**Robot car chassis**

**Who and why**
- Pupils and hobbyists build their first self-driving car on it. They add cells, a motor driver that limits stall current, a controller and sensors.
- Our brand sells online. It ships assembled, so a broken part or loose motor becomes a return.
- Buyers want to see the wiring from above.

**Volume and price**
- 50,000 a year.
- About 15 euros retail, 6 euros ex works.

**Performance**
- Carries 0.5 kg on the deck.
- 6 V from AA cells (IEC R6); 3 W loaded, for 2.5 hours.
- At least 0.6 m/s unloaded.
- Climbs a 1 in 12 ramp fully loaded.
- Turns on the spot inside a 300 mm circle.
- Wheel travel readable in steps of 12 mm or less.

**Size and mass**
- 240 x 180 x 80 mm at most, as sold.
- 320 g at most without cells.

**Must fit**
- Wheels and drives interchange with our spares range: shaft 5.4 mm round, 3.7 across two flats; drive body 22.5 mm high, 18.8 thick; two M3 holes 17.5 mm apart, 20.5 behind the shaft; 4 mm locating stud 11.25 behind it.
- Fork sensors with a 5 mm gap and a 14 x 6 mm body.
- Boards and front sensors with differing hole patterns. A revised pattern must reach production within two weeks.

**Use and care**
- Dry indoor floors, 5 to 40 °C.
- A buyer changes a wheel or drive with a screwdriver and a spanner, without soldering.
- Survives a 0.8 m parcel drop in its carton.

**Maker**
- A general consumer-goods firm with metalworking, plastics and rubber moulding, sheet cutting, printing and assembly; suppliers for motors, electrical parts, hardware and springs.

# The design

**1. What the ramp and the speed ask of each wheel**

At the mass limit the car weighs 0.32 kg, plus 0.095 kg of cells and 0.5 kg of payload: 9 N. A 1 in 12 ramp takes 0.75 N. Rolling drag, assumed at 3%, adds 0.27 N. That is 0.51 N per driven wheel if two share it.

**2. Two driven wheels and a castor**

- Four driven wheels grip better, but two more drives and wheels add about 135 g and save only a 28 g castor. The car would weigh about 380 g, and the motor cost would double.
- A steered axle cannot turn about its own middle.
- Two independent wheels and a swivel castor do both jobs. The castor's swivel lies 111 mm behind the axle, and its roller sweeps to 136 mm. The turning circle is therefore 272 mm.

The motors point to the tail and the cells lie behind the axle, so the castor stays loaded.

**3. Wheel size and gear ratio together**

A small 130 motor runs at 9,600 rpm on 6 V. With 65 mm tyres and 48:1 the wheel turns at 200 rpm: π × 65 × 200 / 60 = 681 mm/s.

| | Needed | Available |
|---|---|---|
| Wheel torque on the ramp | 0.51 N × 32.5 mm = 17 N·mm | 20 lasting, 80 stalled |
| Speed | 600 mm/s | 681 mm/s |

At 120:1 speed falls to 0.27 m/s. At 30:1 lasting torque falls to 12.5 N·mm. Both miss.

**4. Four gear stages inside the spares envelope**

The motor lies along the car, so the first stage turns the drive through a right angle: an 8-tooth pinion on a 24-tooth crown gear. Then come 15:30, 15:30 and 9:36, all module 0.5. The spur stages pass back and forth between the output shaft and one steel pin 11.25 mm away. These two axes carry every gear after the motor's pinion, and the pin's end sits inside the locating stud.

- The last pinion sees about 10 N at stall. Over 3.05 mm of face, 10 / (3.05 × 0.5 × 0.3) = 22 MPa, against about 40 at yield for moist nylon. Repeated stalls belong in the life test.
- Pinion, crown gear and output shaft are acetal; the two middle gears are nylon. The second gear turns on the shaft, so those sliding faces differ in material.
- The shaft runs directly in the ABS case. The wheel carries 3 N at 37.8 mm from the inner face, which puts 3 × 37.8 / 18.5 = 6 N on the outer bearing. Tooth force at stall adds about 8 N. Inside its lead-in the bearing is 5.4 × 1.5 mm, so it sees 1.7 MPa, far below the yield of ABS, about 40. That saves ball bearings, provided the greased bore's wear proves low in the same test.

With 100,000 drives a year, moulds are well used, so we mould the gearbox and buy the motor, pin and screws.

**5. Keeping the motor seated in a parcel**

A TPU strap passes round the motor and hooks on both case halves. It is moulded 0.9 mm short over 18.4 mm, about 5% stretch. The pull is estimated at 18 N, a hundred times the 18 g motor's weight, when new. TPU relaxes, so the drop test must follow warm storage. The motor leads pass under it, which eases a tug on the solder.

**6. A deck that can change in two weeks**

A moulded deck needs a new tool for every board pattern. A laser needs a new file. Polycarbonate is tougher but chars at the cut; acrylic cuts clean and shows the wiring. It is also brittle, and the carton that must protect it is not designed yet.

The sheet is 2.5 mm. From axle to castor swivel it spans 111 mm. Payload and cells, taken as 6 N at mid-span, give 167 N·mm. The section at the brackets keeps about 71 mm of width, or 74 mm³, so nominal stress is at most 2.3 MPa.

Slots and 3.3 mm holes take boards and front sensors. The curved front stands ahead of the tyres but leaves their outer 4 mm uncovered.

**7. Hanging the drives from flat sheet**

Each gear case lies against the deck's underside, between two T-shaped brackets of the same sheet. The crossbars rest on top. Two M3 x 30 screws clamp each sandwich. Folded metal brackets would need another material and process.

The upper nut reaches into the deck's thickness, so an opening there clears it and a 5.5 mm spanner.

**8. Wheels, tyres and travel sensing**

The rim is ABS with five hollow-backed spokes. Its socket is 0.09 mm tight on the shaft's flats and free on the round, so it pushes on by hand. The rubber tyre is stretched over two lips and keyed by four ribs.

A 26 mm black acrylic disc sits on each inner shaft end. Twenty slots over 204 mm of travel give 10.2 mm steps; sixteen would give 12.8. A cross-shaped window admits the fork sensor. Its inner edge lies 14.95 mm from the gear case; 1 mm nearer, a 14 mm body would bind by 0.05 mm. The disc sits 6 mm from the case, so it can run 6 - (14 - 5) / 2 = 1.5 mm clear of the fork's outer leg; at 5 mm it would have only 0.5.

**9. Cells on top, lying flat**

Four cells in series give 6 V. Side by side they need a 63 mm holder, and only 57 mm lies between the gear cases. Stacked two high, with leads coiled on top, they pass 80 mm. Flat on the deck, the holder's top is 62.25 mm above the floor.

**Making**

- Laser-cut acrylic: deck, four brackets, two encoder discs.
- Injection-moulded: ABS rims and case halves; acetal pinions, crown gears and output shafts; nylon second and third gears; TPU straps; PP cell holder. Walls are drafted; slides free the rim's tyre seat and the shaft's flats.
- Rubber-moulded: tyres, stripped off a core.
- Bought: motors, steel pins, castor, 12 mm spacers, rocker switch, resettable fuse, contacts, plugs, screws and nuts.

**Leads**

All are 26 AWG. Each motor has its own keyed two-way plug, which comes up through a slot behind the holder. The switch lies in the black supply lead. A resettable fuse, soldered in under a heat-shrink sleeve, lies in the red one, just behind the holder. Two free ends go to the buyer's driver.

**Assembly**

1. Press the pinion on the motor shaft and solder on the leads.
2. Fill the case base: pin, crown gear, motor, second gear, third gear, output shaft. Grease, close the lid, drive two screws, hook on the strap, push on the disc.
3. With the deck upside down, set the inner bracket, gearmotor and outer bracket. Fit the screw farther from the deck first, both gently.
4. Add spacers, castor, the holder with its contacts, and the switch.
5. Solder the switch leads, bring up the plugs, lay the sleeved fuse on the deck, and push on the tyred wheels.

To change a drive, pull the wheel, unplug the motor and undo two screws.

**Check against the brief**

| Target | Verdict |
|---|---|
| 0.5 kg payload | To be tested: 2.3 MPa against acrylic's 70 or so leaves out square slot corners and creep |
| Wiring seen from above | Partly: the holder and its cells hide 58 mm of it; run the leads beside the holder |
| 6 V, 3 W, 2.5 h | Missed if cells average 4.8 V: 1.3 Ah / 0.63 A = 2.1 h. Cells that give 1.6 Ah at this load must be found and tested |
| 0.6 m/s | To be tested with a driver: 0.68 at rated motor speed, less its voltage drop and gear drag |
| 1 in 12 ramp | To be tested: 17 of 20 N·mm |
| 300 mm circle | Met: 272 mm |
| 12 mm steps | Met: 10.2 mm |
| 240 x 180 x 80 mm | Met: 213 x 159 x 69, with coiled leads |
| 320 g | To be tested: about 275 g estimated |
| Spares | Met: shaft 5.4 / 3.7, body 22.5 x 18.8, holes 17.5 apart and 20.5 back, stud 4 at 11.25 |
| Fork sensors | Met: 14.95 mm from window edge to gear case for a 14 mm body |
| Two-week revisions | No deck tool needed; the maker has yet to confirm the time |
| Dry indoor use, 5 to 40 °C | To be tested at both temperatures |
| Change without soldering | Met for wheels; for drives only if our spares come with leads and plug, still to be agreed |
| 0.8 m drop | To be tested |
| 6 euros | To be costed before release; served by two drives, plain bearings and flat brackets |

A stalled motor overheats within minutes if the driver does not limit current. That, or the two free ends touching, can burn a pupil. The resettable fuse is there for the touching ends: at 20 °C it holds 1.1 A and trips at 2.2 A. At lasting torque the two motors take 2 × (0.16 + 0.84 × 20 / 80) = 0.74 A. Stalled, they take 2 A, which need not trip it. So the car may ship only with a leaflet that calls for a driver that limits stall current, and only once the fuse is tested at 5 and 40 °C to carry both motors starting, yet trip on a short without softening the deck under it.

Weak spots still open:

- Friction alone holds the wheels. If a drop loosens one, the hub needs a screw.
- Only springs and low dividers hold the two middle cells. If they jump out, the holder needs a lid.
- The crown gear's teeth overlap little once play is taken up, so that stage needs a life test and, if it skips, less play.

design.py (build123d, millimetres) builds the pieces and their assembly, and ends with product, the parts list, where each made piece names the folder of its shop programs. Its other words: bodies: what moves as one, the first standing still; joins: how the copies of a body hold; joints: a tree, each at 0 in the pose drawn; holds_by: the pair that keeps a setting, or hand, or load; flexible: thin and springy; couples: gears, screws, belts and cables; rolls: how it runs on the floor; cables: drawn only; order: each copy with the way it comes from, and how far; show: about six seconds of the product at work; set: formed after fitting; along: threaded on before the wire is fixed; carries: the load of its use; yearly: how many are made in a year; spec: the ratings, loads, sizes and flows of such a product; drives: what moves each axis; tools: tool points with their payload; tolerances: datums, sizes and fits that matter, by piece. Part 1 of 2:

FILE: design.py
"""Two-wheel robot car chassis. X runs along the axle, Y toward the tail; the origin lies on the floor under the axle."""

import math

from build123d import *


DRAFT = 0.6  # degrees, on moulded walls
SLOPE = math.tan(math.radians(DRAFT))
LEAD_IN = 0.3
M3_HOLE = 3.3
HUB_GRIP, DISC_GRIP = 0.09, 0.06  # on the shaft's flats only: a wheel goes on with about 50 N, a disc with 20 N
SOCKET_PLAY, SOCKET_RELIEF, SOCKET_RELIEF_AT = 0.1, 0.6, (1.3, 1.85)  # free round ends and relieved corners let a socket spring
UP = (Align.CENTER, Align.CENTER, Align.MIN)
DOWN = (Align.CENTER, Align.CENTER, Align.MAX)

# Gear case. Its Z is the output shaft, from the inner face toward the wheel; its nose points to +X.
CASE_W, CASE_T, CASE_WALL = 22.5, 18.8, 1.2
CASE_NOSE, CASE_BACK, CASE_CORNER = 11.2, -26.3, 5
SPLIT = 8.75  # the halves meet on the motor's axis
NECK_END, NECK_D = -37.5, 22.4
MOUNT_X, MOUNT_PITCH, MOUNT_HOLE, MOUNT_BOSS = -20.5, 17.5, 3.1, 5
CASE_SCREW_X, CASE_SCREW_PITCH, CASE_SCREW_SINK = -23, 9.6, 2
PEGS = [(x, side * y) for x, y in ((8.5, 8.5), (-24.4, 9.3)) for side in (-1, 1)]
PEG_D, PEG_H = 1.6, 2.5
BOSS_WEB, BOSS_WEB_X, BOSS_WEB_PITCH = (4, 3), -24, 14  # joins the three bosses in each rear corner fully to one another and to the wall
LUG_X, LUG_END, LUG_W, LUG_T, LUG_HOLE = 14.3, 17, 5.4, 2.5, 3
HOOK_X, HOOK_L, HOOK_W, HOOK_H = -32, 3, 3, 1.8
STUD_D, STUD_H = 4, 2  # locating stud on the lid, which also seats the gear pin
PIN_D, PIN_L, PIN_SOCKET = 2, 18, 2.04  # the pin is shut in between two blind sockets
STRAP_T, STRAP_W, STRAP_HEAD, STRAP_END, STRAP_KNEE, STRAP_BEND = 1, 7.5, 10.5, -29.5, -41, 1.2

# Gear train, greased: 8:24, 15:30, 15:30 and 9:36 make 1:48
MODULE, PRESSURE, SHIFT, BACKLASH = 0.5, 20, 0.5, 0.1
PINION_TEETH, CROWN_TEETH, SMALL_TEETH, LARGE_TEETH, LAST_TEETH, OUTPUT_TEETH = 8, 24, 15, 30, 9, 36
# Addendum and dedendum in modules. The wheels' long teeth stay in mesh when the bearings' play is taken up; the small pinions keep a land.
TOOTH = {PINION_TEETH: (0.9, 1.25), LAST_TEETH: (0.9, 1.4), SMALL_TEETH: (1, 1.35), LARGE_TEETH: (1.2, 1.25), OUTPUT_TEETH: (1.2, 1.15)}
PIN_X = -MODULE * (SMALL_TEETH + LARGE_TEETH) / 2
RUN = 0.2  # running clearance on a diameter
FLOAT = 0.1  # at each thrust face that carries no tooth force
PINION_X, PINION_L = -21.5, 5
CROWN_Z = (4.7, 5.9, 10.6)  # underside, top of the wheel, top of its pinion
CROWN_R, CROWN_TOOTH_R, CROWN_TIP = 7.1, 5.9, 7
CROWN_SEAT_R = (4.2, 5.2)  # the tooth force holds the crown on this ring, which keeps it from tilting
CROWN_COLLAR_D, CROWN_COLLAR_H = 3.6, 0.5  # carries the third gear, clear of that gear's gate
SECOND_Z = (7.5, 10.3, 14.15)
THIRD_Z = (11.95, 13.75, 17.4)
THIRD_HUB_D, THIRD_HUB_Z = 5.8, CROWN_Z[2] + CROWN_COLLAR_H + FLOAT
OUTPUT_Z = (14.25, 17.3, 17.5)  # underside, top of the wheel, top of its thrust collar
SHAFT_D, SHAFT_FLAT, SHAFT_OUT, SHAFT_FLAT_L, SHAFT_CORE = 5.4, 3.7, 9, 8, 1.9  # TT wheel shaft

# Motor, size 130. Its Z is the shaft, from the can's front
CAN_D, CAN_FLATS, CAN_L, CAN_WALL, CAP_L = 20.1, 15.1, 20, 0.5, 5
BOSS_D, BOSS_H, CAP_BOSS_D, CAP_BOSS_H = 6.1, 1.6, 9.8, 2
MOTOR_SHAFT_D, MOTOR_SHAFT_OUT, BUSH_D, BUSH_L = 2, 9, 4.5, 1.6
KNURL_D, KNURL_RIDGES, KNURL_Z = 2.08, 8, (5.4, 8.6)  # the ridges cut into the pinion and drive it
PINION_GRIP = 0.015  # so slight that the ring under the pinion's teeth bears 18 MPa, and 30 with the smallest bore
ROTOR_D, ROTOR_Z, ROTOR_L, AIR_GAP = 13, -5, 9, 0.3
COMMUTATOR_D, BRUSH_Z, TAB_X, TAB_OUT = 3.6, -22, 4.5, 3
STRAP_STRETCH = 0.45  # at the end cap and again at the hooks; the strap pulls the motor onto its seat with about 18 N
STRAP_BACK = CASE_BACK - CAN_L - CAP_L + STRAP_STRETCH

# Wheel. Its Z is the axle, from the rim's inner face outward.
TYRE_D, TYRE_W, TYRE_WALL, TYRE_CROWN = 65, 26, 2, 2
TREAD_DEPTH, TREAD_BLOCKS, GROOVE_W, GROOVE_Z, CROSS_W, CHEVRON = 0.8, 24, 1.5, 6.5, 2, 2.8
RIM_D, RIM_W, RIM_LIP, RIM_WALL = 52.5, 25, 1.4, 1.5
SEAT_D, STRETCH = 49, 1.2  # the tyre's bores are this much smaller than the seat and the lips
RIBS, RIB_W, RIB_H = 4, 2, 0.8  # across the seat; they key the tyre's beads
LEDGE_D, SHELF_D, SHELF_DEPTH = 43, 49.2, 0.5
SPOKES, SPOKE_TIP, SPOKE_VALLEY, SPOKE_BACK, SPOKE_FACE = 5, 5.8, 12, 18, 22.5
DISH_D, DISH_Z, HUB_CAP_D, DIMPLE_R, DIMPLE_D = 17.5, 18, 9.5, 16.5, 1.8
HUB_D, HUB_OUT = 8.4, 5.5  # the hub sets the rim 1.6 clear of the motor screws
WHEEL_ANGLE = -5
DISC_D, DISC_SLOTS, DISC_SLOT_R, DISC_SLOT_L, DISC_SLOT_W = 26, 20, 9.4, 4, 1.45
DISC_T = 2  # thin enough for the laser to cut the slots
DISC_Z = -8  # on the inner end of the output shaft, against the shoulder of its flats

# Chassis
SHEET = 2.5
AXLE_Z = TYRE_D / 2
DECK_Z = AXLE_Z + CASE_W / 2
DECK_TOP = DECK_Z + SHEET
CASE_X = 28.5  # inner faces of the gear cases
DECK_HALF, BUMPER_HALF, BUMPER_BACK, NOSE_Y = 50, 75.5, -44, -77.5
BUMPER_ARCS = ((48, -70), (67, -59))  # where the bumper's three radii meet
TAIL_Y, TAIL_CORNER_Y, TAIL_R = 128, 120, 7
ROUND_HOLE_Y, ROUND_HOLE_D = -48, 19
SLOT_W, FRONT_SLOT_Y, FRONT_SLOT_L = 4.5, -65.5, 65
WING_SLOT_AT, WING_SLOT_L, WING_SLOT_ANGLE = (50, -57.5), 34, 30
WING_HOLE_D, WING_HOLE_PITCH, WING_HOLE_OFF = 2.5, 7, (1.5, -6.3)
SHORT_SLOT_L, SHORT_SLOT_PITCH, FRONT_ROW, REAR_ROW = 9.5, 8, (33, -43.5), (41, 84)
WINDOW_X, WINDOW_LONG, WINDOW_SHORT = 21.3, (6.5, 21.5), (15.5, 7)
SPARE_HOLES = [(7, -73), (24.5, -59), (41.5, -35), (40.5, -28.5), (24.5, -21.5), (33, -16.5), (0, 0), (10, 0), (33.5, 0), (0, 15),
               (45, 39.5), (45, 45), (45, 57), (45, 69.5), (45.5, 115.5), (28, 121)]
LARGE_HOLE_AT, LARGE_HOLE_D = (14.5, 32), 5
LEAD_HOLE_AT, LEAD_HOLE_D = (7.5, 36.5), 3.6  # the switch's leads come up here
LEAD_SLOT_Y, LEAD_SLOT = 101.5, (18, 5.5)  # behind the holder; it passes the motors' plugs and the switch's leads
STEM_W, STEM_END, BAR_W, BAR_H, SLOT_PLAY = 10, 4, 15, 5.5, 0.3
BRACKET_HOLE = 3.6  # lets the gear case be set against a thick or thin deck
SPANNER_ROOM = (4.5, 13.5)  # clears the upper nut and the head of the 5.5 open spanner that holds it

# Cell holder. Its bays take IEC R6 (AA) cells and run along Y.
HOLDER_Y, HOLDER_W, HOLDER_L, HOLDER_H, HOLDER_CORNER = 67.5, 63, 58, 16, 7
CELL_D, CELL_PITCH, CELL_Z = 14.5, 15.4, 9.25
BAYS = [(k - 1.5) * CELL_PITCH for k in range(4)]
HOLDER_FLOOR, HOLDER_END, HOLDER_SIDE = 1.2, 1.4, 9.5
BAY_L, BAYS_HALF = HOLDER_L - 2 * HOLDER_END, BAYS[-1] + CELL_D / 2
CLIP_Y, CLIP_L, CLIP_H, CLIP_WINDOW = 17.5, 13, 13, 3.5
DIVIDER_H, DIVIDER_LOW, DIVIDER_HIGH = 14, 12, 18.5
HOLDER_SCREWS = [(BAYS[1], 0), (BAYS[2], 0)]
REAR_SLIT_X, REAR_SLIT = -1.8, (1.2, 7)
EYELET_D, EYELET_BORE, EYELET_RIM, EYELET_NIPPLE = 2.5, 1.8, 4.4, 3.2
RECESS_D, RECESS = 6, 0.3  # round each hole, outside the end walls
TERMINALS = (BAYS[0], BAYS[3])  # minus and plus, in the rear wall
TAG_RING, TAG_T, TAG_L, TAG_BARREL_D, TAG_BARREL_L = 4.8, 0.3, 7, 1.9, 3.5
LEAD_D = 1.3
WIRE_D, SPRING_L, SPRING_TURNS, SPRING_FOOT, SPRING_TOP = 0.5, 11, 4, 5.4, 7  # 5 N on a cell; the longest, 50.5, leaves it 1 mm from solid

# Motor plug, JST PH with two ways. Its leads enter along Y
PLUG_W, PLUG_L, PLUG_H, PLUG_PITCH, PLUG_AT = 5.8, 6.85, 4.5, 2, (5, 112)

# Resettable fuse in its heat-shrink sleeve. Both leads enter along Y
FUSE_W, FUSE_L, FUSE_H, FUSE_PITCH, FUSE_AT = 8.2, 17, 4, 5.1, (38.5, 103)

# Rocker switch 15 x 10.5, the short kind with solder lugs. Its Z points out of the rocker; it is snapped in from under the deck.
SWITCH_Y, SWITCH_L, SWITCH_W, SWITCH_RIM, SWITCH_CUT, SWITCH_DEPTH = 27.7, 15, 10.5, 1.5, (13.5, 8.5), 9
SWITCH_TILT, SWITCH_LUGS, SWITCH_LUG_W, SWITCH_LUG_L = 11, (-0.5, 4.5), 3.7, 7
SWITCH_SPARE, SWITCH_PANEL = -4.8, (9, 3.5)  # the slit for a third lug, and the sunk panel in each side

# Swivel castor, 25 mm. Its origin is the middle of the plate's top; the roller trails at +Y.
CASTOR_Y, CASTOR_HOLES, CASTOR_PLATE, CASTOR_T = 111, (36, 22), (44, 32), 1
SPACER_L, SPACER_AF = 12, 5.5
CASTOR_Z = DECK_Z - SPACER_L
ROLLER_D, ROLLER_W, TRAIL, FORK_GAP, RIVET_D = 25, 13, 12, 14.6, 4
ROLLER_Z = ROLLER_D / 2 - CASTOR_Z
RACE_R, BALL_D, BALLS, BALL_Z, FORK_D = 10, 2.5, 16, -2.65, 26


def both_sides(points):
    return sorted({(side * x, y) for x, y in points for side in (-1, 1)})


def polar(radius, angle):
    return radius * math.cos(angle), radius * math.sin(angle)


def flatted(d, across, turn=0):
    """A circle with two flats, which face +X and -X until turned."""
    with BuildSketch() as section:
        Circle(d / 2)
        Rectangle(across, 2 * d, rotation=turn, mode=Mode.INTERSECT)
    return section.sketch


def shaft_socket(grip):
    """The opening for the TT wheel shaft, so much narrower than its flats."""
    with BuildSketch() as socket:
        add(flatted(SHAFT_D + SOCKET_PLAY, SHAFT_FLAT - grip))
        with GridLocations(*[2 * v for v in SOCKET_RELIEF_AT], 2, 2):
            Circle(SOCKET_RELIEF)
    return socket.sketch


# ---- Laser-cut acrylic

def make_deck():
    with BuildPart() as deck:
        with BuildSketch() as plan:
            with BuildLine():
                nose = TangentArc((0, NOSE_Y), BUMPER_ARCS[0], tangent=(1, 0))
                wing = TangentArc(nose @ 1, BUMPER_ARCS[1], tangent=nose % 1)
                tip = TangentArc(wing @ 1, (BUMPER_HALF, BUMPER_BACK), tangent=wing % 1)
                Polyline(tip @ 1, (DECK_HALF, BUMPER_BACK), (DECK_HALF, TAIL_CORNER_Y))
                TangentArc((0, TAIL_Y), (DECK_HALF, TAIL_CORNER_Y), tangent=(1, 0))
                Line((0, TAIL_Y), (0, NOSE_Y))
            make_face()
            for corner, radius in (((DECK_HALF, TAIL_CORNER_Y), TAIL_R), ((DECK_HALF, BUMPER_BACK), 2), ((BUMPER_HALF, BUMPER_BACK), 1)):
                fillet(plan.vertices().sort_by_distance((*corner, 0))[0], radius)
            with Locations(Location(WING_SLOT_AT, WING_SLOT_ANGLE)):
                SlotOverall(WING_SLOT_L, SLOT_W, mode=Mode.SUBTRACT)
                with Locations(WING_HOLE_OFF), GridLocations(WING_HOLE_PITCH, 0, 3, 1):
                    Circle(WING_HOLE_D / 2, mode=Mode.SUBTRACT)
            with Locations(FRONT_ROW), GridLocations(SHORT_SLOT_PITCH, 0, 3, 1):
                RectangleRounded(SLOT_W, SHORT_SLOT_L, 0.5, mode=Mode.SUBTRACT)
            with Locations(REAR_ROW), GridLocations(0, SHORT_SLOT_PITCH, 1, 3):
                RectangleRounded(SHORT_SLOT_L, SLOT_W, 0.5, mode=Mode.SUBTRACT)
            with Locations((WINDOW_X, 0)):  # cross-shaped window for the encoder disc and its fork sensor
                RectangleRounded(*WINDOW_LONG, 0.5, mode=Mode.SUBTRACT)
                RectangleRounded(*WINDOW_SHORT, 0.5, mode=Mode.SUBTRACT)
            with Locations((CASE_X - SHEET / 2, -MOUNT_X)):  # slot for the inner bracket
                Rectangle(SHEET + SLOT_PLAY, STEM_W + SLOT_PLAY, mode=Mode.SUBTRACT)
            with Locations((CASE_X - SHEET - SPANNER_ROOM[0] / 2, -MOUNT_X)):
                RectangleRounded(*SPANNER_ROOM, 1, mode=Mode.SUBTRACT)
            with Locations((CASE_X + CASE_T + SHEET, -MOUNT_X)):  # notch for the outer bracket
                Rectangle(2 * SHEET + SLOT_PLAY, STEM_W + SLOT_PLAY, mode=Mode.SUBTRACT)
            with Locations(LARGE_HOLE_AT):
                Circle(LARGE_HOLE_D / 2, mode=Mode.SUBTRACT)
            mirror(about=Plane.YZ)
            with Locations((0, FRONT_SLOT_Y)):
                SlotOverall(FRONT_SLOT_L, SLOT_W, mode=Mode.SUBTRACT)
            with Locations((0, ROUND_HOLE_Y)):
                Circle(ROUND_HOLE_D / 2, mode=Mode.SUBTRACT)
            with Locations((0, SWITCH_Y)):
                Rectangle(SWITCH_CUT[1], SWITCH_CUT[0] + 0.2, mode=Mode.SUBTRACT)  # 0.2 longer, as in any panel over 1.5 thick
            with Locations(*both_sides(SPARE_HOLES), *[(x, HOLDER_Y + y) for x, y in HOLDER_SCREWS]):
                Circle(M3_HOLE / 2, mode=Mode.SUBTRACT)
            with Locations((0, CASTOR_Y)), GridLocations(*CASTOR_HOLES, 2, 2):
                Circle(M3_HOLE / 2, mode=Mode.SUBTRACT)
            with Locations(LEAD_HOLE_AT):
                Circle(LEAD_HOLE_D / 2, mode=Mode.SUBTRACT)
            with Locations((0, LEAD_SLOT_Y)):
                SlotOverall(*LEAD_SLOT, mode=Mode.SUBTRACT)
        extrude(amount=SHEET)
    return deck.part


def make_bracket():
    """A T whose origin lies midway between its two holes; the crossbar lies on the deck."""
    shoulder, foot = DECK_TOP - AXLE_Z, -MOUNT_PITCH / 2 - STEM_END
    with BuildPart() as bracket:
        with BuildSketch() as outline:
            with Locations((0, (shoulder + foot) / 2)):
                Rectangle(STEM_W, shoulder - foot)
            with Locations((0, shoulder + BAR_H / 2)):
                Rectangle(BAR_W, BAR_H)
            rows = outline.vertices().group_by(Axis.Y)
            fillet(rows[0] + rows[-1], 2)
            with GridLocations(0, MOUNT_PITCH, 1, 2):
                Circle(BRACKET_HOLE / 2, mode=Mode.SUBTRACT)
        extrude(amount=SHEET)
    return bracket.part


def make_encoder_disc():
    with BuildPart() as disc:
        with BuildSketch():
            Circle(DISC_D / 2)
            add(shaft_socket(DISC_GRIP), mode=Mode.SUBTRACT)
            with PolarLocations(DISC_SLOT_R, DISC_SLOTS):
                Rectangle(DISC_SLOT_L, DISC_SLOT_W, mode=Mode.SUBTRACT)
        extrude(amount=DISC_T)
    return disc.part


# ---- Wheel

def spoke_star(inset=0):
    """Five tapered spokes that run into the rim's wall, with round valleys between them."""
    step, reach = 2 * math.pi / SPOKES, SEAT_D / 2 - RIM_WALL / 2 - 1.7 * inset
    tip = math.asin((SPOKE_TIP / 2 - inset / 2) / reach)
    valley = SPOKE_VALLEY - 1.3 * inset
    corners = [polar(r, math.pi / 2 + k * step + a) for k in range(SPOKES) for r, a in ((reach, -tip), (reach, tip), (valley, step / 2))]
    with BuildSketch() as star:
        Polygon(*corners, align=None)
        fillet(star.vertices().sort_by_distance((0, 0, 0))[:SPOKES], 2.5 + inset)
    return star.sketch


def make_rim():
    bore, ledge_z, dish_back = SEAT_D / 2 - RIM_WALL, SPOKE_BACK - RIM_WALL, DISH_Z - RIM_WALL
    with BuildPart() as rim:
        extrude(Plane.XY.offset(SPOKE_BACK) * spoke_star(), SPOKE_FACE - SPOKE_BACK, taper=3)
        extrude(Plane.XY.offset(SPOKE_BACK) * spoke_star(RIM_WALL), SPOKE_FACE - SPOKE_BACK - RIM_WALL, taper=3, mode=Mode.SUBTRACT)  # hollow backs
        with BuildSketch(Plane.XZ) as barrel:  # a lip at each end keeps the tyre on its seat
            Polygon((bore + 0.3, 0), (RIM_D / 2, 0), (RIM_D / 2, RIM_LIP), (SEAT_D / 2, RIM_LIP), (SEAT_D / 2, RIM_W - RIM_LIP), (RIM_D / 2, RIM_W - RIM_LIP),
                    (RIM_D / 2, RIM_W), (SHELF_D / 2 + SHELF_DEPTH, RIM_W), (SHELF_D / 2, RIM_W - SHELF_DEPTH), (bore + 0.6, RIM_W - SHELF_DEPTH), (bore + 0.1, RIM_W - RIM_LIP),
                    (bore, SPOKE_BACK), (LEDGE_D / 2, SPOKE_BACK), (LEDGE_D / 2, ledge_z), (bore, ledge_z), align=None)
            rows = barrel.vertices().group_by(Axis.Y)
            fillet(rows[0] + rows[-1], 0.6)
        revolve(axis=Axis.Z)
        with Locations((0, 0, RIM_W / 2)), PolarLocations(SEAT_D / 2, RIBS):
            Box(2 * RIB_H, RIB_W, RIM_W - 2 * RIM_LIP)
        with BuildSketch(Plane.XZ):  # hub, and the back of the sunk centre
            Polygon((0, -HUB_OUT), (HUB_D / 2, -HUB_OUT), (HUB_D / 2 + 0.3, dish_back), (DISH_D / 2 + 0.3, dish_back), (DISH_D / 2 + 1.4, SPOKE_FACE - 1), (0, SPOKE_FACE - 1), align=None)
        revolve(axis=Axis.Z)
        with BuildSketch(Plane.XZ):  # sunk ring round the closed cap
            Polygon((HUB_CAP_D / 2 + 0.2, DISH_Z), (DISH_D / 2 - 1, DISH_Z), (DISH_D / 2, SPOKE_FACE), (0, SPOKE_FACE), (0, SPOKE_FACE - 0.5),
                    (HUB_CAP_D / 2 - 0.5, SPOKE_FACE - 0.5), (HUB_CAP_D / 2, SPOKE_FACE - 1), align=None)
        revolve(axis=Axis.Z, mode=Mode.SUBTRACT)
        with Locations((0, 0, SPOKE_FACE - 1)):
            Cone(HUB_CAP_D / 2, HUB_CAP_D / 2 - 0.5, 0.5, align=UP)
        with Locations((0, 0, SPOKE_FACE)), PolarLocations(DIMPLE_R, SPOKES, start_angle=90):
            Cone(DIMPLE_D / 2 - 0.3, DIMPLE_D / 2, 0.4, align=DOWN, mode=Mode.SUBTRACT)
        socket = Plane.XY.offset(-HUB_OUT)  # for the TT wheel shaft
        extrude(socket * shaft_socket(HUB_GRIP), SHAFT_FLAT_L + 0.5, mode=Mode.SUBTRACT)
        extrude(socket * flatted(SHAFT_D + SOCKET_PLAY + 2 * LEAD_IN, SHAFT_FLAT + 2 * LEAD_IN), 3 * LEAD_IN, taper=30, mode=Mode.SUBTRACT)
        with Locations(socket):  # core up to the cap
            Cone(1.75, 1.45, HUB_OUT + SPOKE_FACE - 2.2, align=UP, mode=Mode.SUBTRACT)
    return rim.part


def tyre_section(sunk, half, inner, shoulder):
    """A crowned section with round shoulders, lying so far under the tread's top, closed at the radius inner."""
    top = TYRE_D / 2 - sunk
    edge = top - TYRE_CROWN * (2 * half / TYRE_W) ** 2
    with BuildSketch() as section:
        with BuildLine():
            crown = ThreePointArc((edge, -half), (top, 0), (edge, half))
            Polyline(crown @ 1, (inner, half), (inner, -half), crown @ 0)
        make_face()
        fillet(section.vertices().group_by(Axis.X)[-1], shoulder)
    return Plane.XZ * section.sketch


def make_tyre():
    """Centred on its middle plane."""
    half, bead = TYRE_W / 2, RIM_W / 2 - RIM_LIP
    line = [(CHEVRON - 0.8, -half - 1), (CHEVRON, -GROOVE_Z + 0.3), (0, 0), (CHEVRON, GROOVE_Z - 0.3), (CHEVRON - 0.8, half + 1)]
    floor = [(TYRE_D / 2 - TREAD_DEPTH - drop, z) for drop, z in ((0, 3), (1.2, half - 2.5), (2.3, half + 1.5))]
    with BuildPart() as grooves:  # chevrons that run out on the shoulders, and three rings
        with BuildSketch(*[Plane.YZ.rotated((0, 0, 360 * (k + 0.35) / TREAD_BLOCKS)).offset(RIM_D / 2 + 1) for k in range(TREAD_BLOCKS)]):
            Polygon(*[(y + CROSS_W / 2, z) for y, z in line], *[(y - CROSS_W / 2, z) for y, z in line[::-1]], align=None)
        extrude(amount=(TYRE_D - RIM_D) / 2)
        with Locations(*[(0, 0, z) for z in (-GROOVE_Z, 0, GROOVE_Z)]):
            Cylinder(TYRE_D / 2 + 2, GROOVE_W)
        with BuildSketch(Plane.XZ):
            Polygon((0, floor[-1][1]), (0, -floor[-1][1]), *[(r, -z) for r, z in floor[::-1]], *floor, align=None)
        revolve(axis=Axis.Z, mode=Mode.SUBTRACT)
    with BuildPart() as tyre:
        revolve(tyre_section(0, half, (SEAT_D - STRETCH) / 2, 2.5), Axis.Z)
        revolve(tyre_section(TREAD_DEPTH + TYRE_WALL, bead - TYRE_WALL, SEAT_D / 2 - 1, 1.5), Axis.Z, mode=Mode.SUBTRACT)  # hollow
        with BuildSketch(Plane.XZ):  # rebates for the rim's lips
            tight = (RIM_D - STRETCH) / 2
            Polygon((0, bead), (tight, bead), (tight, RIM_W / 2 - 0.4), (tight + STRETCH, half + 0.8), (0, half + 0.8), align=None)
            mirror(about=Plane.XZ)
        revolve(axis=Axis.Z, mode=Mode.SUBTRACT)
        with PolarLocations(SEAT_D / 2 - RIB_H, RIBS):
            Box(4 * RIB_H, RIB_W, TYRE_W, mode=Mode.SUBTRACT)
        add(grooves.part, mode=Mode.SUBTRACT)
    return tyre.part


# ---- Gear case

def case_plan(inset):
    with BuildSketch() as plan:
        with Locations(((CASE_NOSE + CASE_BACK) / 2, 0)):
            Rectangle(CASE_NOSE - CASE_BACK - 2 * inset, CASE_W - 2 * inset)
        fillet(plan.vertices().group_by(Axis.X)[-1], CASE_CORNER - inset)
    return plan.sketch


def case_half(depth):
    """What both halves share: gear room, bosses, motor cradle and strap hook. It rises from the split on z = 0."""
    room_h = depth - CASE_WALL
    with BuildPart() as room:
        extrude(case_plan(CASE_WALL), room_h, taper=DRAFT)
        with Locations((MOUNT_X, 0)), GridLocations(0, MOUNT_PITCH, 1, 2):
            Cone(MOUNT_BOSS / 2, MOUNT_BOSS / 2 + SLOPE * room_h, room_h, align=UP, mode=Mode.SUBTRACT)
        with Locations((CASE_SCREW_X, 0)), GridLocations(0, CASE_SCREW_PITCH, 1, 2):
            Cone(2.3, 2.3 + SLOPE * room_h, room_h, align=UP, mode=Mode.SUBTRACT)
        with Locations(*PEGS[:2]):
            Cone(1.9, 1.9 + SLOPE * room_h, room_h, align=UP, mode=Mode.SUBTRACT)
        with Locations(*PEGS[2:]):
            Cone(2.7, 2.7 + SLOPE * room_h, room_h, align=UP, mode=Mode.SUBTRACT)
        with Locations((BOSS_WEB_X, 0)), GridLocations(0, BOSS_WEB_PITCH, 1, 2):
            Box(*BOSS_WEB, room_h, align=UP, mode=Mode.SUBTRACT)
    with BuildPart() as neck:
        extrude(Plane.YZ.offset(NECK_END) * flatted(NECK_D, 2 * SPLIT, 90), CASE_BACK + 1 - NECK_END)
        with BuildSketch():
            Rectangle(-2 * NECK_END, 2 * NECK_D)
        extrude(amount=depth + 1, taper=DRAFT, mode=Mode.INTERSECT)
    with BuildPart() as cradle:
        extrude(Plane.YZ.offset(NECK_END - 1) * flatted(CAN_D + 0.1, CAN_FLATS + 0.1, 90), CASE_BACK + 2 - NECK_END)
        with BuildSketch():
            with Locations((CASE_BACK + SLOPE * room_h - CAN_L / 2, 0)):
                Rectangle(CAN_L, 2 * NECK_D)
        extrude(amount=depth + 1, taper=DRAFT, mode=Mode.INTERSECT)
    with BuildPart() as half:
        extrude(case_plan(0), depth, taper=DRAFT)
        outer = half.edges().group_by(Axis.Z)[-1]
        fillet(outer - outer.group_by(Axis.X)[0], 0.5)
        add(neck.part)
        add([room.part, cradle.part], mode=Mode.SUBTRACT)
        with Locations(Plane.YZ.offset(CASE_BACK)):  # seat for the motor's front boss
            Cylinder(BOSS_D / 2 + 0.05, 2 * BOSS_H + 0.6, mode=Mode.SUBTRACT)
        with Locations((MOUNT_X, 0)), GridLocations(0, MOUNT_PITCH, 1, 2):
            Cone(MOUNT_HOLE / 2 + SLOPE * depth, MOUNT_HOLE / 2, depth, align=UP, mode=Mode.SUBTRACT)
        with BuildSketch(Plane.XZ):  # hook with a ramp toward the motor
            Polygon((HOOK_X, SPLIT), (HOOK_X, SPLIT + HOOK_H), (HOOK_X - 1, SPLIT + HOOK_H), (HOOK_X - HOOK_L, SPLIT), align=None)
        extrude(amount=HOOK_W / 2, both=True)
    return half.part


def make_case_base():
    pin_seat, shaft_seat, ring_h = CROWN_Z[0] - FLOAT, SECOND_Z[0] - FLOAT, CROWN_Z[0] - CASE_WALL
    with BuildPart() as base:
        with Locations(Location((0, 0, SPLIT), (180, 0, 0))):
            add(case_half(SPLIT))
        with Locations((0, 0, CASE_WALL)):  # long bearing, on which the second gear also rests
            Cone(3.85, 3.75, shaft_seat - CASE_WALL, align=UP)
        Cone((SHAFT_D + RUN) / 2, (SHAFT_D + RUN) / 2 + SLOPE * shaft_seat, shaft_seat, align=UP, mode=Mode.SUBTRACT)
        with Locations((PIN_X, 0, CASE_WALL)):  # the crown's seat, and the pin's boss inside it
            Cone(CROWN_SEAT_R[1] + SLOPE * ring_h, CROWN_SEAT_R[1], ring_h, align=UP)
            Cone(CROWN_SEAT_R[0] - SLOPE * ring_h, CROWN_SEAT_R[0], ring_h, align=UP, mode=Mode.SUBTRACT)
            Cone(2.3, 2.2, pin_seat - CASE_WALL, align=UP)
        with Locations((PIN_X, 0, pin_seat)):
            CounterSinkHole(PIN_SOCKET / 2, PIN_D / 2 + LEAD_IN, pin_seat - CASE_WALL, counter_sink_angle=90)
        with Locations((CASE_SCREW_X, 0)), GridLocations(0, CASE_SCREW_PITCH, 1, 2):  # the heads lie sunk under the bracket
            Cone(3, 2.95, CASE_SCREW_SINK + CASE_WALL, align=UP)
            Cylinder(2.2, CASE_SCREW_SINK, align=UP, mode=Mode.SUBTRACT)
            Cylinder(1.2, SPLIT, align=UP, mode=Mode.SUBTRACT)
        with Locations(((CASE_NOSE - 1 + LUG_END) / 2, 0, SPLIT)):
            Box(LUG_END - CASE_NOSE + 1, LUG_W, LUG_T, align=DOWN)
        with Locations((LUG_X, 0, SPLIT)):
            Hole(LUG_HOLE / 2)
        with Locations(*[(x, y, SPLIT) for x, y in PEGS]):
            Cylinder(PEG_D / 2, PEG_H, align=UP)
        chamfer(base.edges().group_by(Axis.Z)[-1], LEAD_IN)
    return base.part


def make_case_lid():
    ceiling = CASE_T - CASE_WALL
    with BuildPart() as lid:
        with Locations((0, 0, SPLIT)):
            add(case_half(CASE_T - SPLIT))
        with Locations((0, 0, CASE_T)):  # ring that lengthens the wheel's bearing
            Cone(4.5, 4.3, 0.6, align=UP)
        with Locations((PIN_X, 0, CASE_T)):
            Cylinder(STUD_D / 2, STUD_H, align=UP)
        with Locations(Location((0, 0, ceiling), (180, 0, 0))):
            CounterSinkHole((SHAFT_D + RUN) / 2, (SHAFT_D + RUN) / 2 + LEAD_IN, 3, counter_sink_angle=90)
        with Locations(Location((PIN_X, 0, ceiling), (180, 0, 0))):
            CounterSinkHole(PIN_SOCKET / 2, PIN_D / 2 + LEAD_IN, STUD_H, counter_sink_angle=90)
        with Locations(*[(x, y, SPLIT) for x, y in PEGS]):
            Cone(PEG_D / 2 + 0.08, PEG_D / 2 + 0.02, 2 * PEG_H, align=UP, mode=Mode.SUBTRACT)
        with Locations(*[(x, y, SPLIT + 2 * PEG_H) for x, y in PEGS[2:]]):  # the rear peg holes run on to the wall and core out the corners
            Cone(PEG_D / 2 + 0.02, PEG_D / 2 - 0.02, ceiling - SPLIT - 2 * PEG_H, align=UP, mode=Mode.SUBTRACT)
        with Locations((CASE_SCREW_X, 0, SPLIT)), GridLocations(0, CASE_SCREW_PITCH, 1, 2):
            Cone(0.9, 0.8, ceiling - SPLIT - 1, align=UP, mode=Mode.SUBTRACT)
    return lid.part


def strap_room(out=0):
    """What the strap goes round, or all that lies within out of it: straight along the neck and over the leads, then taut to the end cap's corners."""
    side = [(0, SPLIT + out), (STRAP_KNEE, SPLIT + out), (STRAP_BACK - out, CAN_FLATS / 2 + out)]
    with BuildSketch() as room:
        Polygon(*side, *[(x, -z) for x, z in side[::-1]], align=None)
        fillet(room.vertices().group_by(Axis.X)[0], STRAP_BEND + out)
    return Plane.XZ * Pos(0, SPLIT) * room.sketch


def make_motor_strap():
    """A soft U that is stretched round the motor's end cap; its two windows catch the hooks on the case."""
    head_l, window_l = 2 * (STRAP_END - HOOK_X) + HOOK_L + 0.5, HOOK_L + 0.5 - STRAP_STRETCH
    with BuildPart() as strap:
        extrude(strap_room(STRAP_T), STRAP_HEAD, both=True)
        extrude(strap_room(), STRAP_HEAD, both=True, mode=Mode.SUBTRACT)
        with BuildSketch(Plane.XY.offset(SPLIT)):
            with Locations(((STRAP_BACK - 2 + HOOK_X) / 2, 0)):
                Rectangle(HOOK_X - STRAP_BACK + 2, STRAP_W)
            with Locations((STRAP_END - head_l / 2, 0)):
                RectangleRounded(head_l, STRAP_HEAD, 1.2)
            with Locations((HOOK_X - STRAP_STRETCH - window_l / 2, 0)):
                Rectangle(window_l, HOOK_W + 0.5, mode=Mode.SUBTRACT)
        extrude(amount=CASE_T, both=True, mode=Mode.INTERSECT)
        with BuildSketch(Plane.YZ.offset(STRAP_BACK)), Locations((0, SPLIT)):  # wider round the end cap's boss
            RectangleRounded(CAP_BOSS_D + 6, CAP_BOSS_D + 2.5, 4.5)
        extrude(amount=-STRAP_T)
        with Locations(Plane((STRAP_BACK, 0, SPLIT), z_dir=(1, 0, 0))):
            Cylinder(CAP_BOSS_D / 2 + 0.1, STRAP_T, align=DOWN, mode=Mode.SUBTRACT)
    return strap.part


# ---- Gears

def involute(angle):
    return math.tan(angle) - angle


def half_tooth(teeth, shift, radius):
    """Half the angle that a tooth takes up at this radius. The wheels, shifted inward, carry the backlash."""
    pressure, pitch = math.radians(PRESSURE), MODULE * teeth / 2
    thickness = MODULE * (math.pi / 2 + 2 * shift * math.tan(pressure)) - (BACKLASH if shift < 0 else 0)
    return thickness / (2 * pitch) + involute(pressure) - involute(math.acos(min(pitch * math.cos(pressure) / radius, 1)))


def gear_outline(teeth, shift, first=0):
    """Involute teeth, the first one at that angle from +X."""
    pitch = MODULE * teeth / 2
    tip, root = pitch + MODULE * (shift + TOOTH[teeth][0]), pitch + MODULE * (shift - TOOTH[teeth][1])
    start = max(pitch * math.cos(math.radians(PRESSURE)), root)
    flank = [(r, half_tooth(teeth, shift, r)) for r in (start, 0.6 * start + 0.4 * tip, tip)]
    with BuildSketch() as tooth:
        with BuildLine():
            arcs = [ThreePointArc(*[polar(r, side * a) for r, a in flank]) for side in (-1, 1)]
            Line(arcs[0] @ 1, arcs[1] @ 1)
            Polyline(arcs[0] @ 0, *[polar(root - 0.2, side * flank[0][1]) for side in (-1, 1)], arcs[1] @ 0)
        make_face()
    with BuildSketch() as outline:
        Circle(root)
        with PolarLocations(0, teeth, start_angle=first):
            add(tooth.sketch)
    return outline.sketch


def crown_tooth(radius):
    """A crown tooth's section at this radius: the rack that the motor pinion would roll on there."""
    rolling = radius * PINION_TEETH / CROWN_TEETH
    pressure = math.acos(MODULE * PINION_TEETH / 2 * math.cos(math.radians(PRESSURE)) / rolling)
    half = rolling * (math.pi / PINION_TEETH - half_tooth(PINION_TEETH, SHIFT, rolling)) - BACKLASH / 2
    root, tip = [half + (SPLIT - rolling - z) * math.tan(pressure) for z in (CROWN_Z[1], CROWN_TIP)]
    with BuildSketch(Plane.YZ.offset(radius)) as section:
        Polygon((-root, CROWN_Z[1]), (root, CROWN_Z[1]), (tip, CROWN_TIP), (-tip, CROWN_TIP), align=None)
    return section.sketch


def make_motor_pinion():
    """Pressed over the knurl until the shaft's tip meets the floor of its bore."""
    with BuildPart() as pinion:
        extrude(gear_outline(PINION_TEETH, SHIFT), PINION_L)
        with Locations(Rotation(180, 0, 0)):
            CounterSinkHole((MOTOR_SHAFT_D - PINION_GRIP) / 2, MOTOR_SHAFT_D / 2 + 0.15, CASE_BACK + MOTOR_SHAFT_OUT - PINION_X, counter_sink_angle=40)
    return pinion.part


def make_crown_gear():
    low, middle, top = CROWN_Z
    with BuildPart() as tooth:
        loft([crown_tooth(CROWN_TOOTH_R), crown_tooth(CROWN_R - 0.1)], ruled=True)
    with BuildPart() as gear:
        with Locations((0, 0, low)):
            Cylinder(CROWN_R, middle - low, align=UP)
        with PolarLocations(0, CROWN_TEETH, start_angle=180 / CROWN_TEETH):
            add(tooth.part)
        extrude(Plane.XY.offset(middle) * gear_outline(SMALL_TEETH, SHIFT, 180), top - middle)
        with Locations((0, 0, top)):
            Cylinder(CROWN_COLLAR_D / 2, CROWN_COLLAR_H, align=UP)
        with Locations(Location((0, 0, low), (180, 0, 0))):
            CounterSinkHole((PIN_D + RUN) / 2, (PIN_D + RUN) / 2 + LEAD_IN, counter_sink_angle=90)
    return gear.part


def make_second_gear():
    """Turns freely on the output shaft."""
    low, middle, top = SECOND_Z
    with BuildPart() as gear:
        extrude(Plane.XY.offset(low) * gear_outline(LARGE_TEETH, -SHIFT), middle - low)
        extrude(Plane.XY.offset(middle) * gear_outline(SMALL_TEETH, SHIFT), top - middle)
        Cylinder((SHAFT_D + RUN) / 2, top, align=UP, mode=Mode.SUBTRACT)
    return gear.part


def make_third_gear():
    """Turns freely on the pin; its hub rests on the crown gear."""
    low, middle, top = THIRD_Z
    with BuildPart() as gear:
        extrude(Plane.XY.offset(low) * gear_outline(LARGE_TEETH, -SHIFT), middle - low)
        extrude(Plane.XY.offset(middle) * gear_outline(LAST_TEETH, SHIFT, 180), top - middle)
        with Locations((0, 0, THIRD_HUB_Z)):
            Cylinder(THIRD_HUB_D / 2, low - THIRD_HUB_Z, align=UP)
        with Locations(Location((0, 0, THIRD_HUB_Z), (180, 0, 0))):
            CounterSinkHole((PIN_D + RUN) / 2, (PIN_D + RUN) / 2 + LEAD_IN, counter_sink_angle=90)
    return gear.part


def make_output_shaft():
    low, middle, top = OUTPUT_Z
    length = CASE_T + 2 * SHAFT_OUT
    with BuildPart() as shaft:
        with Locations((0, 0, -SHAFT_OUT)):
            Cylinder(SHAFT_D / 2, length, align=UP)
        for shoulder, outward in ((DISC_Z + DISC_T, DOWN), (CASE_T + SHAFT_OUT - SHAFT_FLAT_L, UP)):  # the disc and the wheel stop where the flats end
            with Locations((0, 0, shoulder)), GridLocations(SHAFT_FLAT + 2, 0, 2, 1):
                Box(2, SHAFT_D, SHAFT_FLAT_L, align=outward, mode=Mode.SUBTRACT)
        ends = shaft.edges().group_by(Axis.Z)
        chamfer(ends[0] + ends[-1], LEAD_IN)
        extrude(Plane.XY.offset(low) * gear_outline(OUTPUT_TEETH, -SHIFT), middle - low)
        with Locations((0, 0, middle)):
            Cylinder(4, top - middle, align=UP)
        for end, way in ((-SHAFT_OUT, 1), (CASE_T + SHAFT_OUT, -1)):  # cored from both ends
            with Locations(Plane((0, 0, end), z_dir=(0, 0, way))):
                Cone(SHAFT_CORE / 2, SHAFT_CORE / 2 - 0.15, length / 2 - 1, align=UP, mode=Mode.SUBTRACT)
    return shaft.part


def make_gear_pin():
    with BuildPart() as pin:
        Cylinder(PIN_D / 2, PIN_L, align=UP)
        chamfer(pin.edges().filter_by(GeomType.CIRCLE), 0.2)
    return pin.part


# ---- Motor, bought as one unit

def can_section(inset=0):
    return flatted(CAN_D - 2 * inset, CAN_FLATS - 2 * inset, 90)


def make_motor_can():
    with BuildPart() as can:
        extrude(can_section(), -CAN_L)
        fillet(can.faces().sort_by(Axis.Z)[-1].edges(), 0.9)
        extrude(Plane.XY.offset(-CAN_WALL) * can_section(CAN_WALL), -CAN_L, mode=Mode.SUBTRACT)
        Cylinder(BOSS_D / 2, BOSS_H, align=UP)
        with Locations((0, 0, BOSS_H - CAN_WALL)):
            Cylinder(BUSH_D / 2, 2 * BUSH_L, align=DOWN, mode=Mode.SUBTRACT)
        Hole(MOTOR_SHAFT_D / 2 + 0.4)
        with Locations((0, 0, -CAN_L)), GridLocations(CAN_D - 0.6, 0, 2, 1):  # tabs that hold the end cap
            Box(0.5, 2.4, 2, align=DOWN)
    return can.part


def make_motor_end_cap():
    with BuildPart() as cap:
        extrude(Plane.XY.offset(-CAN_L) * can_section(), -CAP_L)
        chamfer(cap.faces().sort_by(Axis.Z)[0].edges(), 0.6)
        extrude(Plane.XY.offset(-CAN_L) * can_section(CAN_WALL), 1.5)
        extrude(Plane.XY.offset(1.5 - CAN_L) * can_section(1.5), -CAP_L, mode=Mode.SUBTRACT)
        with Locations((0, 0, -CAN_L - CAP_L)):
            Cylinder(CAP_BOSS_D / 2, CAP_BOSS_H, align=DOWN)
            Cylinder(BUSH_D / 2, 2 * BUSH_L, align=UP, mode=Mode.SUBTRACT)
        Hole(MOTOR_SHAFT_D / 2 + 0.2, CAN_L + CAP_L + CAP_BOSS_H)
        with Locations((0, 0, -CAN_L)), GridLocations(CAN_D - 0.1, 0, 2, 1):
            Box(1, 2.4, CAP_L, align=DOWN, mode=Mode.SUBTRACT)
        with Locations((0, -CAN_FLATS / 2, BRUSH_Z)), GridLocations(2 * TAB_X, 0, 2, 1):  # slits for the brush tabs
            Box(0.3, 4, 2, mode=Mode.SUBTRACT)
    return cap.part


def make_motor_magnet():
    with BuildPart() as magnet:
        with BuildSketch(Plane.XY.offset(ROTOR_Z + 2)):
            Circle(CAN_D / 2 - CAN_WALL)
            Circle(ROTOR_D / 2 + AIR_GAP, mode=Mode.SUBTRACT)
            with Locations((CAN_D / 2, 0)):
                Rectangle(CAN_D - 7, CAN_FLATS - 2, mode=Mode.INTERSECT)
        extrude(amount=-ROTOR_L - 4)
    return magnet.part


def make_motor_bush():
    with BuildPart() as bush:
        Cylinder(BUSH_D / 2, BUSH_L, align=UP)
        Hole(MOTOR_SHAFT_D / 2 + 0.02)
    return bush.part


def make_motor_brush():
    """A leaf that lies on the commutator, and its solder tab, which leaves by the can's flat."""
    leaf, wall = COMMUTATOR_D / 2 + 0.15, 1.5 - CAN_FLATS / 2
    path = [(TAB_X, -CAN_FLATS / 2 - TAB_OUT), (TAB_X, wall + 1), (leaf, wall + 3), (leaf, 2)]
    with BuildPart() as brush:
        with BuildSketch():
            Polygon(*[(x + 0.15, y) for x, y in path], *[(x - 0.15, y) for x, y in path[::-1]], align=None)
        extrude(amount=1, both=True)
        with Locations(Plane((TAB_X, path[0][1] + 1.1, 0), z_dir=(1, 0, 0))):
            Cylinder(0.5, 1, mode=Mode.SUBTRACT)
    return brush.part


def make_motor_shaft():
    with BuildPart() as shaft:
        with Locations((0, 0, MOTOR_SHAFT_OUT)):
            Cylinder(MOTOR_SHAFT_D / 2, MOTOR_SHAFT_OUT + CAN_L + CAP_L + CAP_BOSS_H + 0.5, align=DOWN)
        chamfer(shaft.edges().filter_by(GeomType.CIRCLE), 0.2)
        with BuildSketch(Plane.XY.offset(KNURL_Z[0])), PolarLocations(KNURL_D / 2 - 0.2, KNURL_RIDGES):
            RegularPolygon(0.2, 4)
        extrude(amount=KNURL_Z[1] - KNURL_Z[0])
        with Locations((0, 0, BOSS_H - CAN_WALL - BUSH_L - 0.1)):  # thrust collar
            Cylinder(1.7, 1.5, align=DOWN)
    return shaft.part


def make_motor_rotor():
    """The stack of laminations, with three T-shaped poles."""
    with BuildPart() as rotor:
        with BuildSketch(Plane.XY.offset(ROTOR_Z)):
            Circle(ROTOR_D / 2)
            Circle(ROTOR_D / 2 - 0.9, mode=Mode.SUBTRACT)
            with PolarLocations(ROTOR_D / 2, 3, start_angle=60):
                Rectangle(3, 1.8, mode=Mode.SUBTRACT)
            with PolarLocations(ROTOR_D / 4, 3):
                Rectangle(ROTOR_D / 2 - 1, 1.8)
            Circle(2)
            Circle(MOTOR_SHAFT_D / 2, mode=Mode.SUBTRACT)
        extrude(amount=-ROTOR_L)
    return rotor.part


def make_motor_coil():
    with BuildPart() as coil:
        with BuildSketch(Plane((2.1, 0, ROTOR_Z - ROTOR_L / 2), (0, 1, 0), (1, 0, 0))):
            RectangleRounded(5.4, ROTOR_L + 4, 2.2)
            Rectangle(1.8, ROTOR_L, mode=Mode.SUBTRACT)
        extrude(amount=2.7)
    return coil.part


def make_motor_commutator():
    with BuildPart() as commutator:
        with Locations((0, 0, BRUSH_Z - 1.3)):
            Cylinder(COMMUTATOR_D / 2, 5, align=UP)
            with PolarLocations(COMMUTATOR_D / 2, 3, start_angle=30):  # gaps between the three segments
                Box(0.6, 0.3, 5, align=UP, mode=Mode.SUBTRACT)
        with Locations((0, 0, BRUSH_Z + 3.7)):
            Cylinder(3, 0.8, align=UP)
        Cylinder(MOTOR_SHAFT_D / 2, CAN_L + CAP_L, align=DOWN, mode=Mode.SUBTRACT)
    return commutator.part


# ---- Cell holder

def clip_windows():
    """The openings in the floor through which the four clips are moulded"""
    with BuildPart() as windows:
        for z, inner, outer, length in ((0, CLIP_WINDOW, 0.15, CLIP_L + 1.6), (CLIP_H, CLIP_WINDOW - 1.2, 0.01, CLIP_L + 0.1)):
            with BuildSketch(Plane.XY.offset(z)):
                with Locations((BAYS_HALF + (outer - inner) / 2, CLIP_Y)):
                    Rectangle(inner + outer, length)
        loft(ruled=True)
        mirror(about=Plane.XZ)
        mirror(about=Plane.YZ)
    return windows.part


def contact_openings():
    """A recessed hole at each end of each bay, a pocket that keeps each lead tag from turning, and a slit in the rear wall."""
    depth = 2 * HOLDER_END + 0.4
    with BuildPart() as openings:
        for x in BAYS:
            for end in (-1, 1):
                tagged = end > 0 and x in TERMINALS
                with Locations(Plane((x, end * HOLDER_L / 2, CELL_Z), (1, 0, 0), (0, end, 0))):
                    Cylinder(EYELET_D / 2, depth)
                    Cylinder(RECESS_D / 2, 2 * (RECESS + TAG_T if tagged else RECESS))
                    if tagged:
                        Box(TAG_L + 4, TAG_BARREL_D + 0.4, 2 * (RECESS + TAG_T), align=(Align.MIN, Align.CENTER, Align.CENTER))
        with Locations((REAR_SLIT_X, HOLDER_L / 2, CELL_Z)):
            Box(REAR_SLIT[0], depth, REAR_SLIT[1])
    return openings.part


def make_cell_holder():
    with BuildPart() as bays:
        for x in BAYS:
            with BuildSketch(Plane.XY.offset(HOLDER_H)):
                with Locations((x, 0)):
                    Rectangle(CELL_D + 2 * SLOPE * (HOLDER_H - CELL_Z), BAY_L + 2 * SLOPE * (HOLDER_H - CELL_Z))
            extrude(amount=HOLDER_FLOOR - HOLDER_H, taper=DRAFT)
        fillet(bays.edges().group_by(Axis.Z)[0].filter_by(Axis.Y), 2)
    with BuildPart() as body:
        with BuildSketch(Plane.XZ) as end_wall:
            low, high = HOLDER_W / 2 - SLOPE * CELL_Z, HOLDER_W / 2 + SLOPE * (HOLDER_H - CELL_Z)
            Polygon((-low, 0), (low, 0), (high, HOLDER_H), (-high, HOLDER_H), align=None)
            fillet(end_wall.vertices().group_by(Axis.Y)[-1], HOLDER_CORNER)
        extrude(amount=HOLDER_L / 2, both=True)
    with BuildPart() as clips:  # the side walls curl over the outer cells
        with Locations((BAYS_HALF, 0, CELL_Z)), GridLocations(0, 2 * CLIP_Y, 1, 2):
            Box(2 * CLIP_WINDOW, CLIP_L, CLIP_H - CELL_Z, align=UP)
        with Locations(Plane((BAYS[-1], 0, CELL_Z), z_dir=(0, 1, 0))):
            Cylinder(CELL_D / 2, HOLDER_L, mode=Mode.SUBTRACT)
        mirror(about=Plane.YZ)
        add(body.part, mode=Mode.INTERSECT)
    with BuildPart() as holder:
        add(body.part)
        add(bays.part, mode=Mode.SUBTRACT)
        with BuildSketch(Plane.YZ):  # the dividers are low in the middle, for the fingers
            Polygon((-BAY_L / 2, HOLDER_H), (-BAY_L / 2, DIVIDER_H), (-DIVIDER_HIGH, DIVIDER_H), (-DIVIDER_LOW, HOLDER_SIDE),
                    (DIVIDER_LOW, HOLDER_SIDE), (DIVIDER_HIGH, DIVIDER_H), (BAY_L / 2, DIVIDER_H), (BAY_L / 2, HOLDER_H), align=None)
        extrude(amount=BAYS[-1], both=True, mode=Mode.SUBTRACT)
        with Locations((0, 0, HOLDER_SIDE)), GridLocations(HOLDER_W, 0, 2, 1):
            Box(CELL_D, BAY_L, HOLDER_H, align=UP, mode=Mode.SUBTRACT)
        add(clip_windows(), mode=Mode.SUBTRACT)
        add(clips.part)
        for x, end in ((-CELL_PITCH, -1), (0, 1), (CELL_PITCH, -1)):  # slits for the springs' links
            with Locations((x, end * (BAY_L / 2 - 0.6), CELL_Z - SPRING_FOOT / 2 - 0.5)):
                Box(2, 1.2, HOLDER_H, align=UP, mode=Mode.SUBTRACT)
        with Locations(*[(x, y, HOLDER_FLOOR) for x, y in HOLDER_SCREWS]):
            Cone(4.7, 4.2, CELL_Z - CELL_D / 2 - HOLDER_FLOOR, align=UP)
        with Locations(*[(x, y, CELL_Z - CELL_D / 2) for x, y in HOLDER_SCREWS]):
            CounterSinkHole(M3_HOLE / 2, 3.4, counter_sink_angle=90)
        with Locations(*[(x, y, HOLDER_FLOOR) for x in BAYS for y in (-CLIP_Y, CLIP_Y)]):  # pads that carry the cells
            Box(5, 1, CELL_Z - CELL_D / 2 - HOLDER_FLOOR, align=UP)
        add(contact_openings(), mode=Mode.SUBTRACT)
    return holder.part


def contact_spring(reach):
    """A conical coil on the end wall, z = 0. Its tail ends in an eye, reach along X from the coil's axis."""
    eye, foot, lift = (EYELET_D + WIRE_D) / 2, SPRING_FOOT / 2, WIRE_D / 2 + 0.05
    steps = int(12 * SPRING_TURNS)
    coil = [(*polar(foot + (SPRING_TOP / 2 - foot) * k / steps, -math.pi / 2 - k * math.pi / 6), lift + (SPRING_L - lift) * max(k - 2, 0) / (steps - 2)) for k in range(steps + 1)]
    if reach:
        tail = [(reach + x, y, lift) for x, y in (polar(eye, math.radians(a)) for a in range(210, -91, -30))]
        tail += [(reach * k / 4, -foot + (foot - eye) * k / 4, lift) for k in (3, 2, 1)]
    else:
        tail = [(*polar(eye + (foot - eye) * max(k - 6, 0) / 6, -math.pi / 2 - k * math.pi / 6), lift) for k in range(1, 12)]
    with BuildPart() as spring:
        with BuildLine():
            wire = Spline(*tail, *coil)
        with BuildSketch(Plane(wire @ 0, z_dir=wire % 0)):
            Circle(WIRE_D / 2)
        sweep(path=wire)
    return spring.part


def make_link_spring():
    return contact_spring(CELL_PITCH)


def make_end_spring():
    return contact_spring(0)


def make_eyelet():
    """As set: its head, whose nipple is the plus contact, clamps the spring's eye or the washer to the wall at z = 0."""
    under, back = WIRE_D + 0.05, RECESS - HOLDER_END
    with BuildPart() as eyelet:
        with BuildSketch(Plane.XZ) as section:
            Polygon((EYELET_BORE / 2, back - 0.5), (2, back - 0.5), (2, back), (EYELET_D / 2, back), (EYELET_D / 2, under),
                    (EYELET_RIM / 2, under), (EYELET_RIM / 2, under + 0.3), (EYELET_NIPPLE / 2, under + 0.3), (EYELET_NIPPLE / 2, under + 0.7), (EYELET_BORE / 2, under + 0.7), align=None)
            rows = section.vertices().group_by(Axis.Y)
            fillet(rows[0] + rows[-1], 0.3)
        revolve(axis=Axis.Z)
    return eyelet.part


def make_contact_washer():
    """Takes the place of a spring's eye under the plus terminal."""
    with BuildPart() as washer:
        Cylinder(3, WIRE_D, align=UP)
        Hole(1.35)
    return washer.part


def make_lead_tag():
    """Crimped on its lead's core and insulation, then set under the eyelet, so that no heat reaches the holder. Its tail runs along X."""
    with BuildPart() as tag:
        Cylinder(TAG_RING / 2, TAG_T, align=UP)
        Box(TAG_L, TAG_BARREL_D - 0.5, TAG_T, align=(Align.MIN, Align.CENTER, Align.MIN))
        Hole(EYELET_D / 2 + 0.1)
        with Locations(Plane((TAG_L, 0, (TAG_BARREL_D + 0.1) / 2), z_dir=(1, 0, 0))):
            Cylinder(TAG_BARREL_D / 2, TAG_BARREL_L, align=DOWN)
            Cylinder(LEAD_D / 2, TAG_BARREL_L, align=DOWN, mode=Mode.SUBTRACT)
    return tag.part

def make_motor_plug():
    """It lies on z = 0; the flange where the leads enter is at y = 0."""
    with BuildPart() as plug:
        with Locations((0, PLUG_L / 2, 0)):
            Box(PLUG_W - 1.2, PLUG_L, PLUG_H - 0.8, align=UP)
            Box(1, PLUG_L, PLUG_H, align=UP)  # key
        with Locations((0, 0.5, 0)):
            Box(PLUG_W, 1, PLUG_H, align=UP)
        with Locations((0, PLUG_L / 2, PLUG_PITCH)), GridLocations(PLUG_PITCH, 0, 2, 1):
            with Locations((0, -0.8, 0)):  # chambers for the crimped contacts
                Box(LEAD_D + 0.1, PLUG_L, LEAD_D + 0.7, mode=Mode.SUBTRACT)
            Box(0.7, PLUG_L, 0.7, mode=Mode.SUBTRACT)
    return plug.part


def make_fuse():
    """It lies on z = 0; both leads enter its sleeve at y = 0."""
    with BuildPart() as fuse:
        with Locations((0, FUSE_L / 2, 0)):
            Box(FUSE_W, FUSE_L, FUSE_H, align=UP)
        fillet(fuse.edges().filter_by(Axis.Y), 1)
        with Locations((0, 0, FUSE_H / 2)), GridLocations(FUSE_PITCH, 0, 2, 1):  # room for the soldered leads
            Box(LEAD_D + 0.1, 6, LEAD_D + 0.7, mode=Mode.SUBTRACT)
    return fuse.part


# ---- Rocker switch, bought as one unit

def make_switch_housing():
    length, width = SWITCH_CUT
    with BuildPart() as housing:
        Box(SWITCH_L, SWITCH_W, SWITCH_RIM, align=UP)
        fillet(housing.edges().filter_by(Axis.Z), 1)
        chamfer(housing.faces().sort_by(Axis.Z)[-1].edges(), 0.5)
        Box(length - 0.3, width - 0.3, SWITCH_DEPTH, align=DOWN)
        with BuildSketch(Plane.XZ):  # snap wedges; their slopes take up the sheet's tolerance
            end = length / 2 - 0.2
            Polygon((end, 0.4 - SHEET), (end + 0.9, -SHEET - 0.8), (end, 1 - SWITCH_DEPTH), align=None)
            mirror(about=Plane.YZ)
        extrude(amount=width * 0.22, both=True)
        with Locations((0, 0, -4)):  # well for the rocker
            Box(length - 2.3, width - 1.7, SWITCH_L, align=UP, mode=Mode.SUBTRACT)
        with Locations(Location((0, 0, SWITCH_RIM / 2), (90, 0, 0))):
            Cylinder(0.65, width - 0.8, mode=Mode.SUBTRACT)
        with Locations(*[(x, 0, -SWITCH_DEPTH) for x in SWITCH_LUGS]):
            Box(0.6, SWITCH_LUG_W, 3, align=UP, mode=Mode.SUBTRACT)
        with Locations((SWITCH_SPARE, 0, -SWITCH_DEPTH)):
            Box(0.9, SWITCH_LUG_W, 1.5, align=UP, mode=Mode.SUBTRACT)
        with Locations((0, 0, 1.2 - SWITCH_DEPTH)), GridLocations(0, width - 0.3, 1, 2):
            Box(SWITCH_PANEL[0], 0.5, SWITCH_PANEL[1], align=UP, mode=Mode.SUBTRACT)
    return housing.part


def make_switch_rocker():
    """Drawn off."""
    radius, top = SWITCH_CUT[0] / 2 - 1.3, SWITCH_RIM / 2 + 0.3
    rise = radius * math.tan(math.radians(SWITCH_TILT))
    with BuildPart() as rocker:
        with BuildSketch(Plane.XZ.shift_origin((0, 0, SWITCH_RIM / 2)).rotated((0, -SWITCH_TILT, 0))):
            Circle(radius)
            Polygon((0, top), (-radius, top + rise), (-radius, -2), (radius, -2), (radius, top + rise), align=None, mode=Mode.INTERSECT)
        extrude(amount=SWITCH_CUT[1] / 2 - 1, both=True)
        with Locations(Location((0, 0, SWITCH_RIM / 2), (90, 0, 0))):
            Cylinder(0.6, SWITCH_CUT[1] - 0.9)
    return rocker.part


def make_switch_lug():
    with BuildPart() as lug:
        with BuildSketch(Plane.YZ) as outline:
            with Locations((0, 1.5 - SWITCH_LUG_L / 2)):
                Rectangle(SWITCH_LUG_W, SWITCH_LUG_L + 3)
            fillet(outline.vertices().group_by(Axis.Y)[0], 0.8)
            with Locations((0, 2.7 - SWITCH_LUG_L)):
                SlotOverall(3, 1.4, rotation=90, mode=Mode.SUBTRACT)
        extrude(amount=0.3, both=True)
    return lug.part


# ---- Castor, bought as one unit

def pressing(top):
    """The section of a round pressing, from the line of its upper face."""
    with BuildSketch(Plane.XZ) as section:
        Polygon(*[(r, z - CASTOR_T) for r, z in top], *top[::-1], align=None)
    return section.sketch


def make_castor_plate():
    race = BALL_Z + BALL_D / 2 + CASTOR_T
    with BuildPart() as plate:
        with BuildSketch():
            RectangleRounded(*CASTOR_PLATE, 4)
            Circle(RACE_R + 4.5, mode=Mode.SUBTRACT)
            with GridLocations(*CASTOR_HOLES, 2, 2):
                Circle(1.8, mode=Mode.SUBTRACT)
        extrude(amount=-CASTOR_T)
        revolve(pressing([(RIVET_D / 2, -1.8), (4.5, -1.8), (6, -0.6), (7.6, -1.2), (RACE_R - 0.7, race), (RACE_R + 0.7, race), (RACE_R + 2.4, -1.2), (RACE_R + 4.5, 0)]), Axis.Z)
    return plate.part


def make_castor_balls():
    """Loose balls in their retainer ring."""
    with BuildPart() as balls:
        with Locations((0, 0, BALL_Z)):
            Cylinder(RACE_R + 0.5, 0.4)
            Cylinder(RACE_R - 0.5, 0.4, mode=Mode.SUBTRACT)
            with PolarLocations(RACE_R, BALLS):
                Sphere(BALL_D / 2)
    return balls.part


def make_castor_king_rivet():
    with BuildPart() as rivet:
        with BuildSketch(Plane.XZ):
            Polygon((0, -5.4), (2.6, -5.2), (3.8, -4.6), (3.8, -4.1), (RIVET_D / 2, -4.1), (RIVET_D / 2, -1.8), (3.6, -1.8), (3.2, -1), (0, -0.7), align=None)
        revolve(axis=Axis.Z)
    return rivet.part


def fork_skirt(inset):
    """Round under the ball race, drawn in to two flat legs lower down."""
    top, waist, leg = BALL_Z - BALL_D / 2, -13, FORK_GAP + 2 * CASTOR_T
    rows = [(top, FORK_D, FORK_D, FORK_D / 2 - 0.1), (top - 3, FORK_D, FORK_D, FORK_D / 2 - 0.1), (waist, leg, 1.5 * FORK_D, 4), (-CASTOR_Z, leg, 1.5 * FORK_D, 4)]
    with BuildPart() as skirt:
        for z, width, length, radius in rows:
            with BuildSketch(Plane.XY.offset(z)):
                RectangleRounded(width - 2 * inset, length - 2 * inset, radius - inset)
        loft(ruled=True)
    return skirt.part
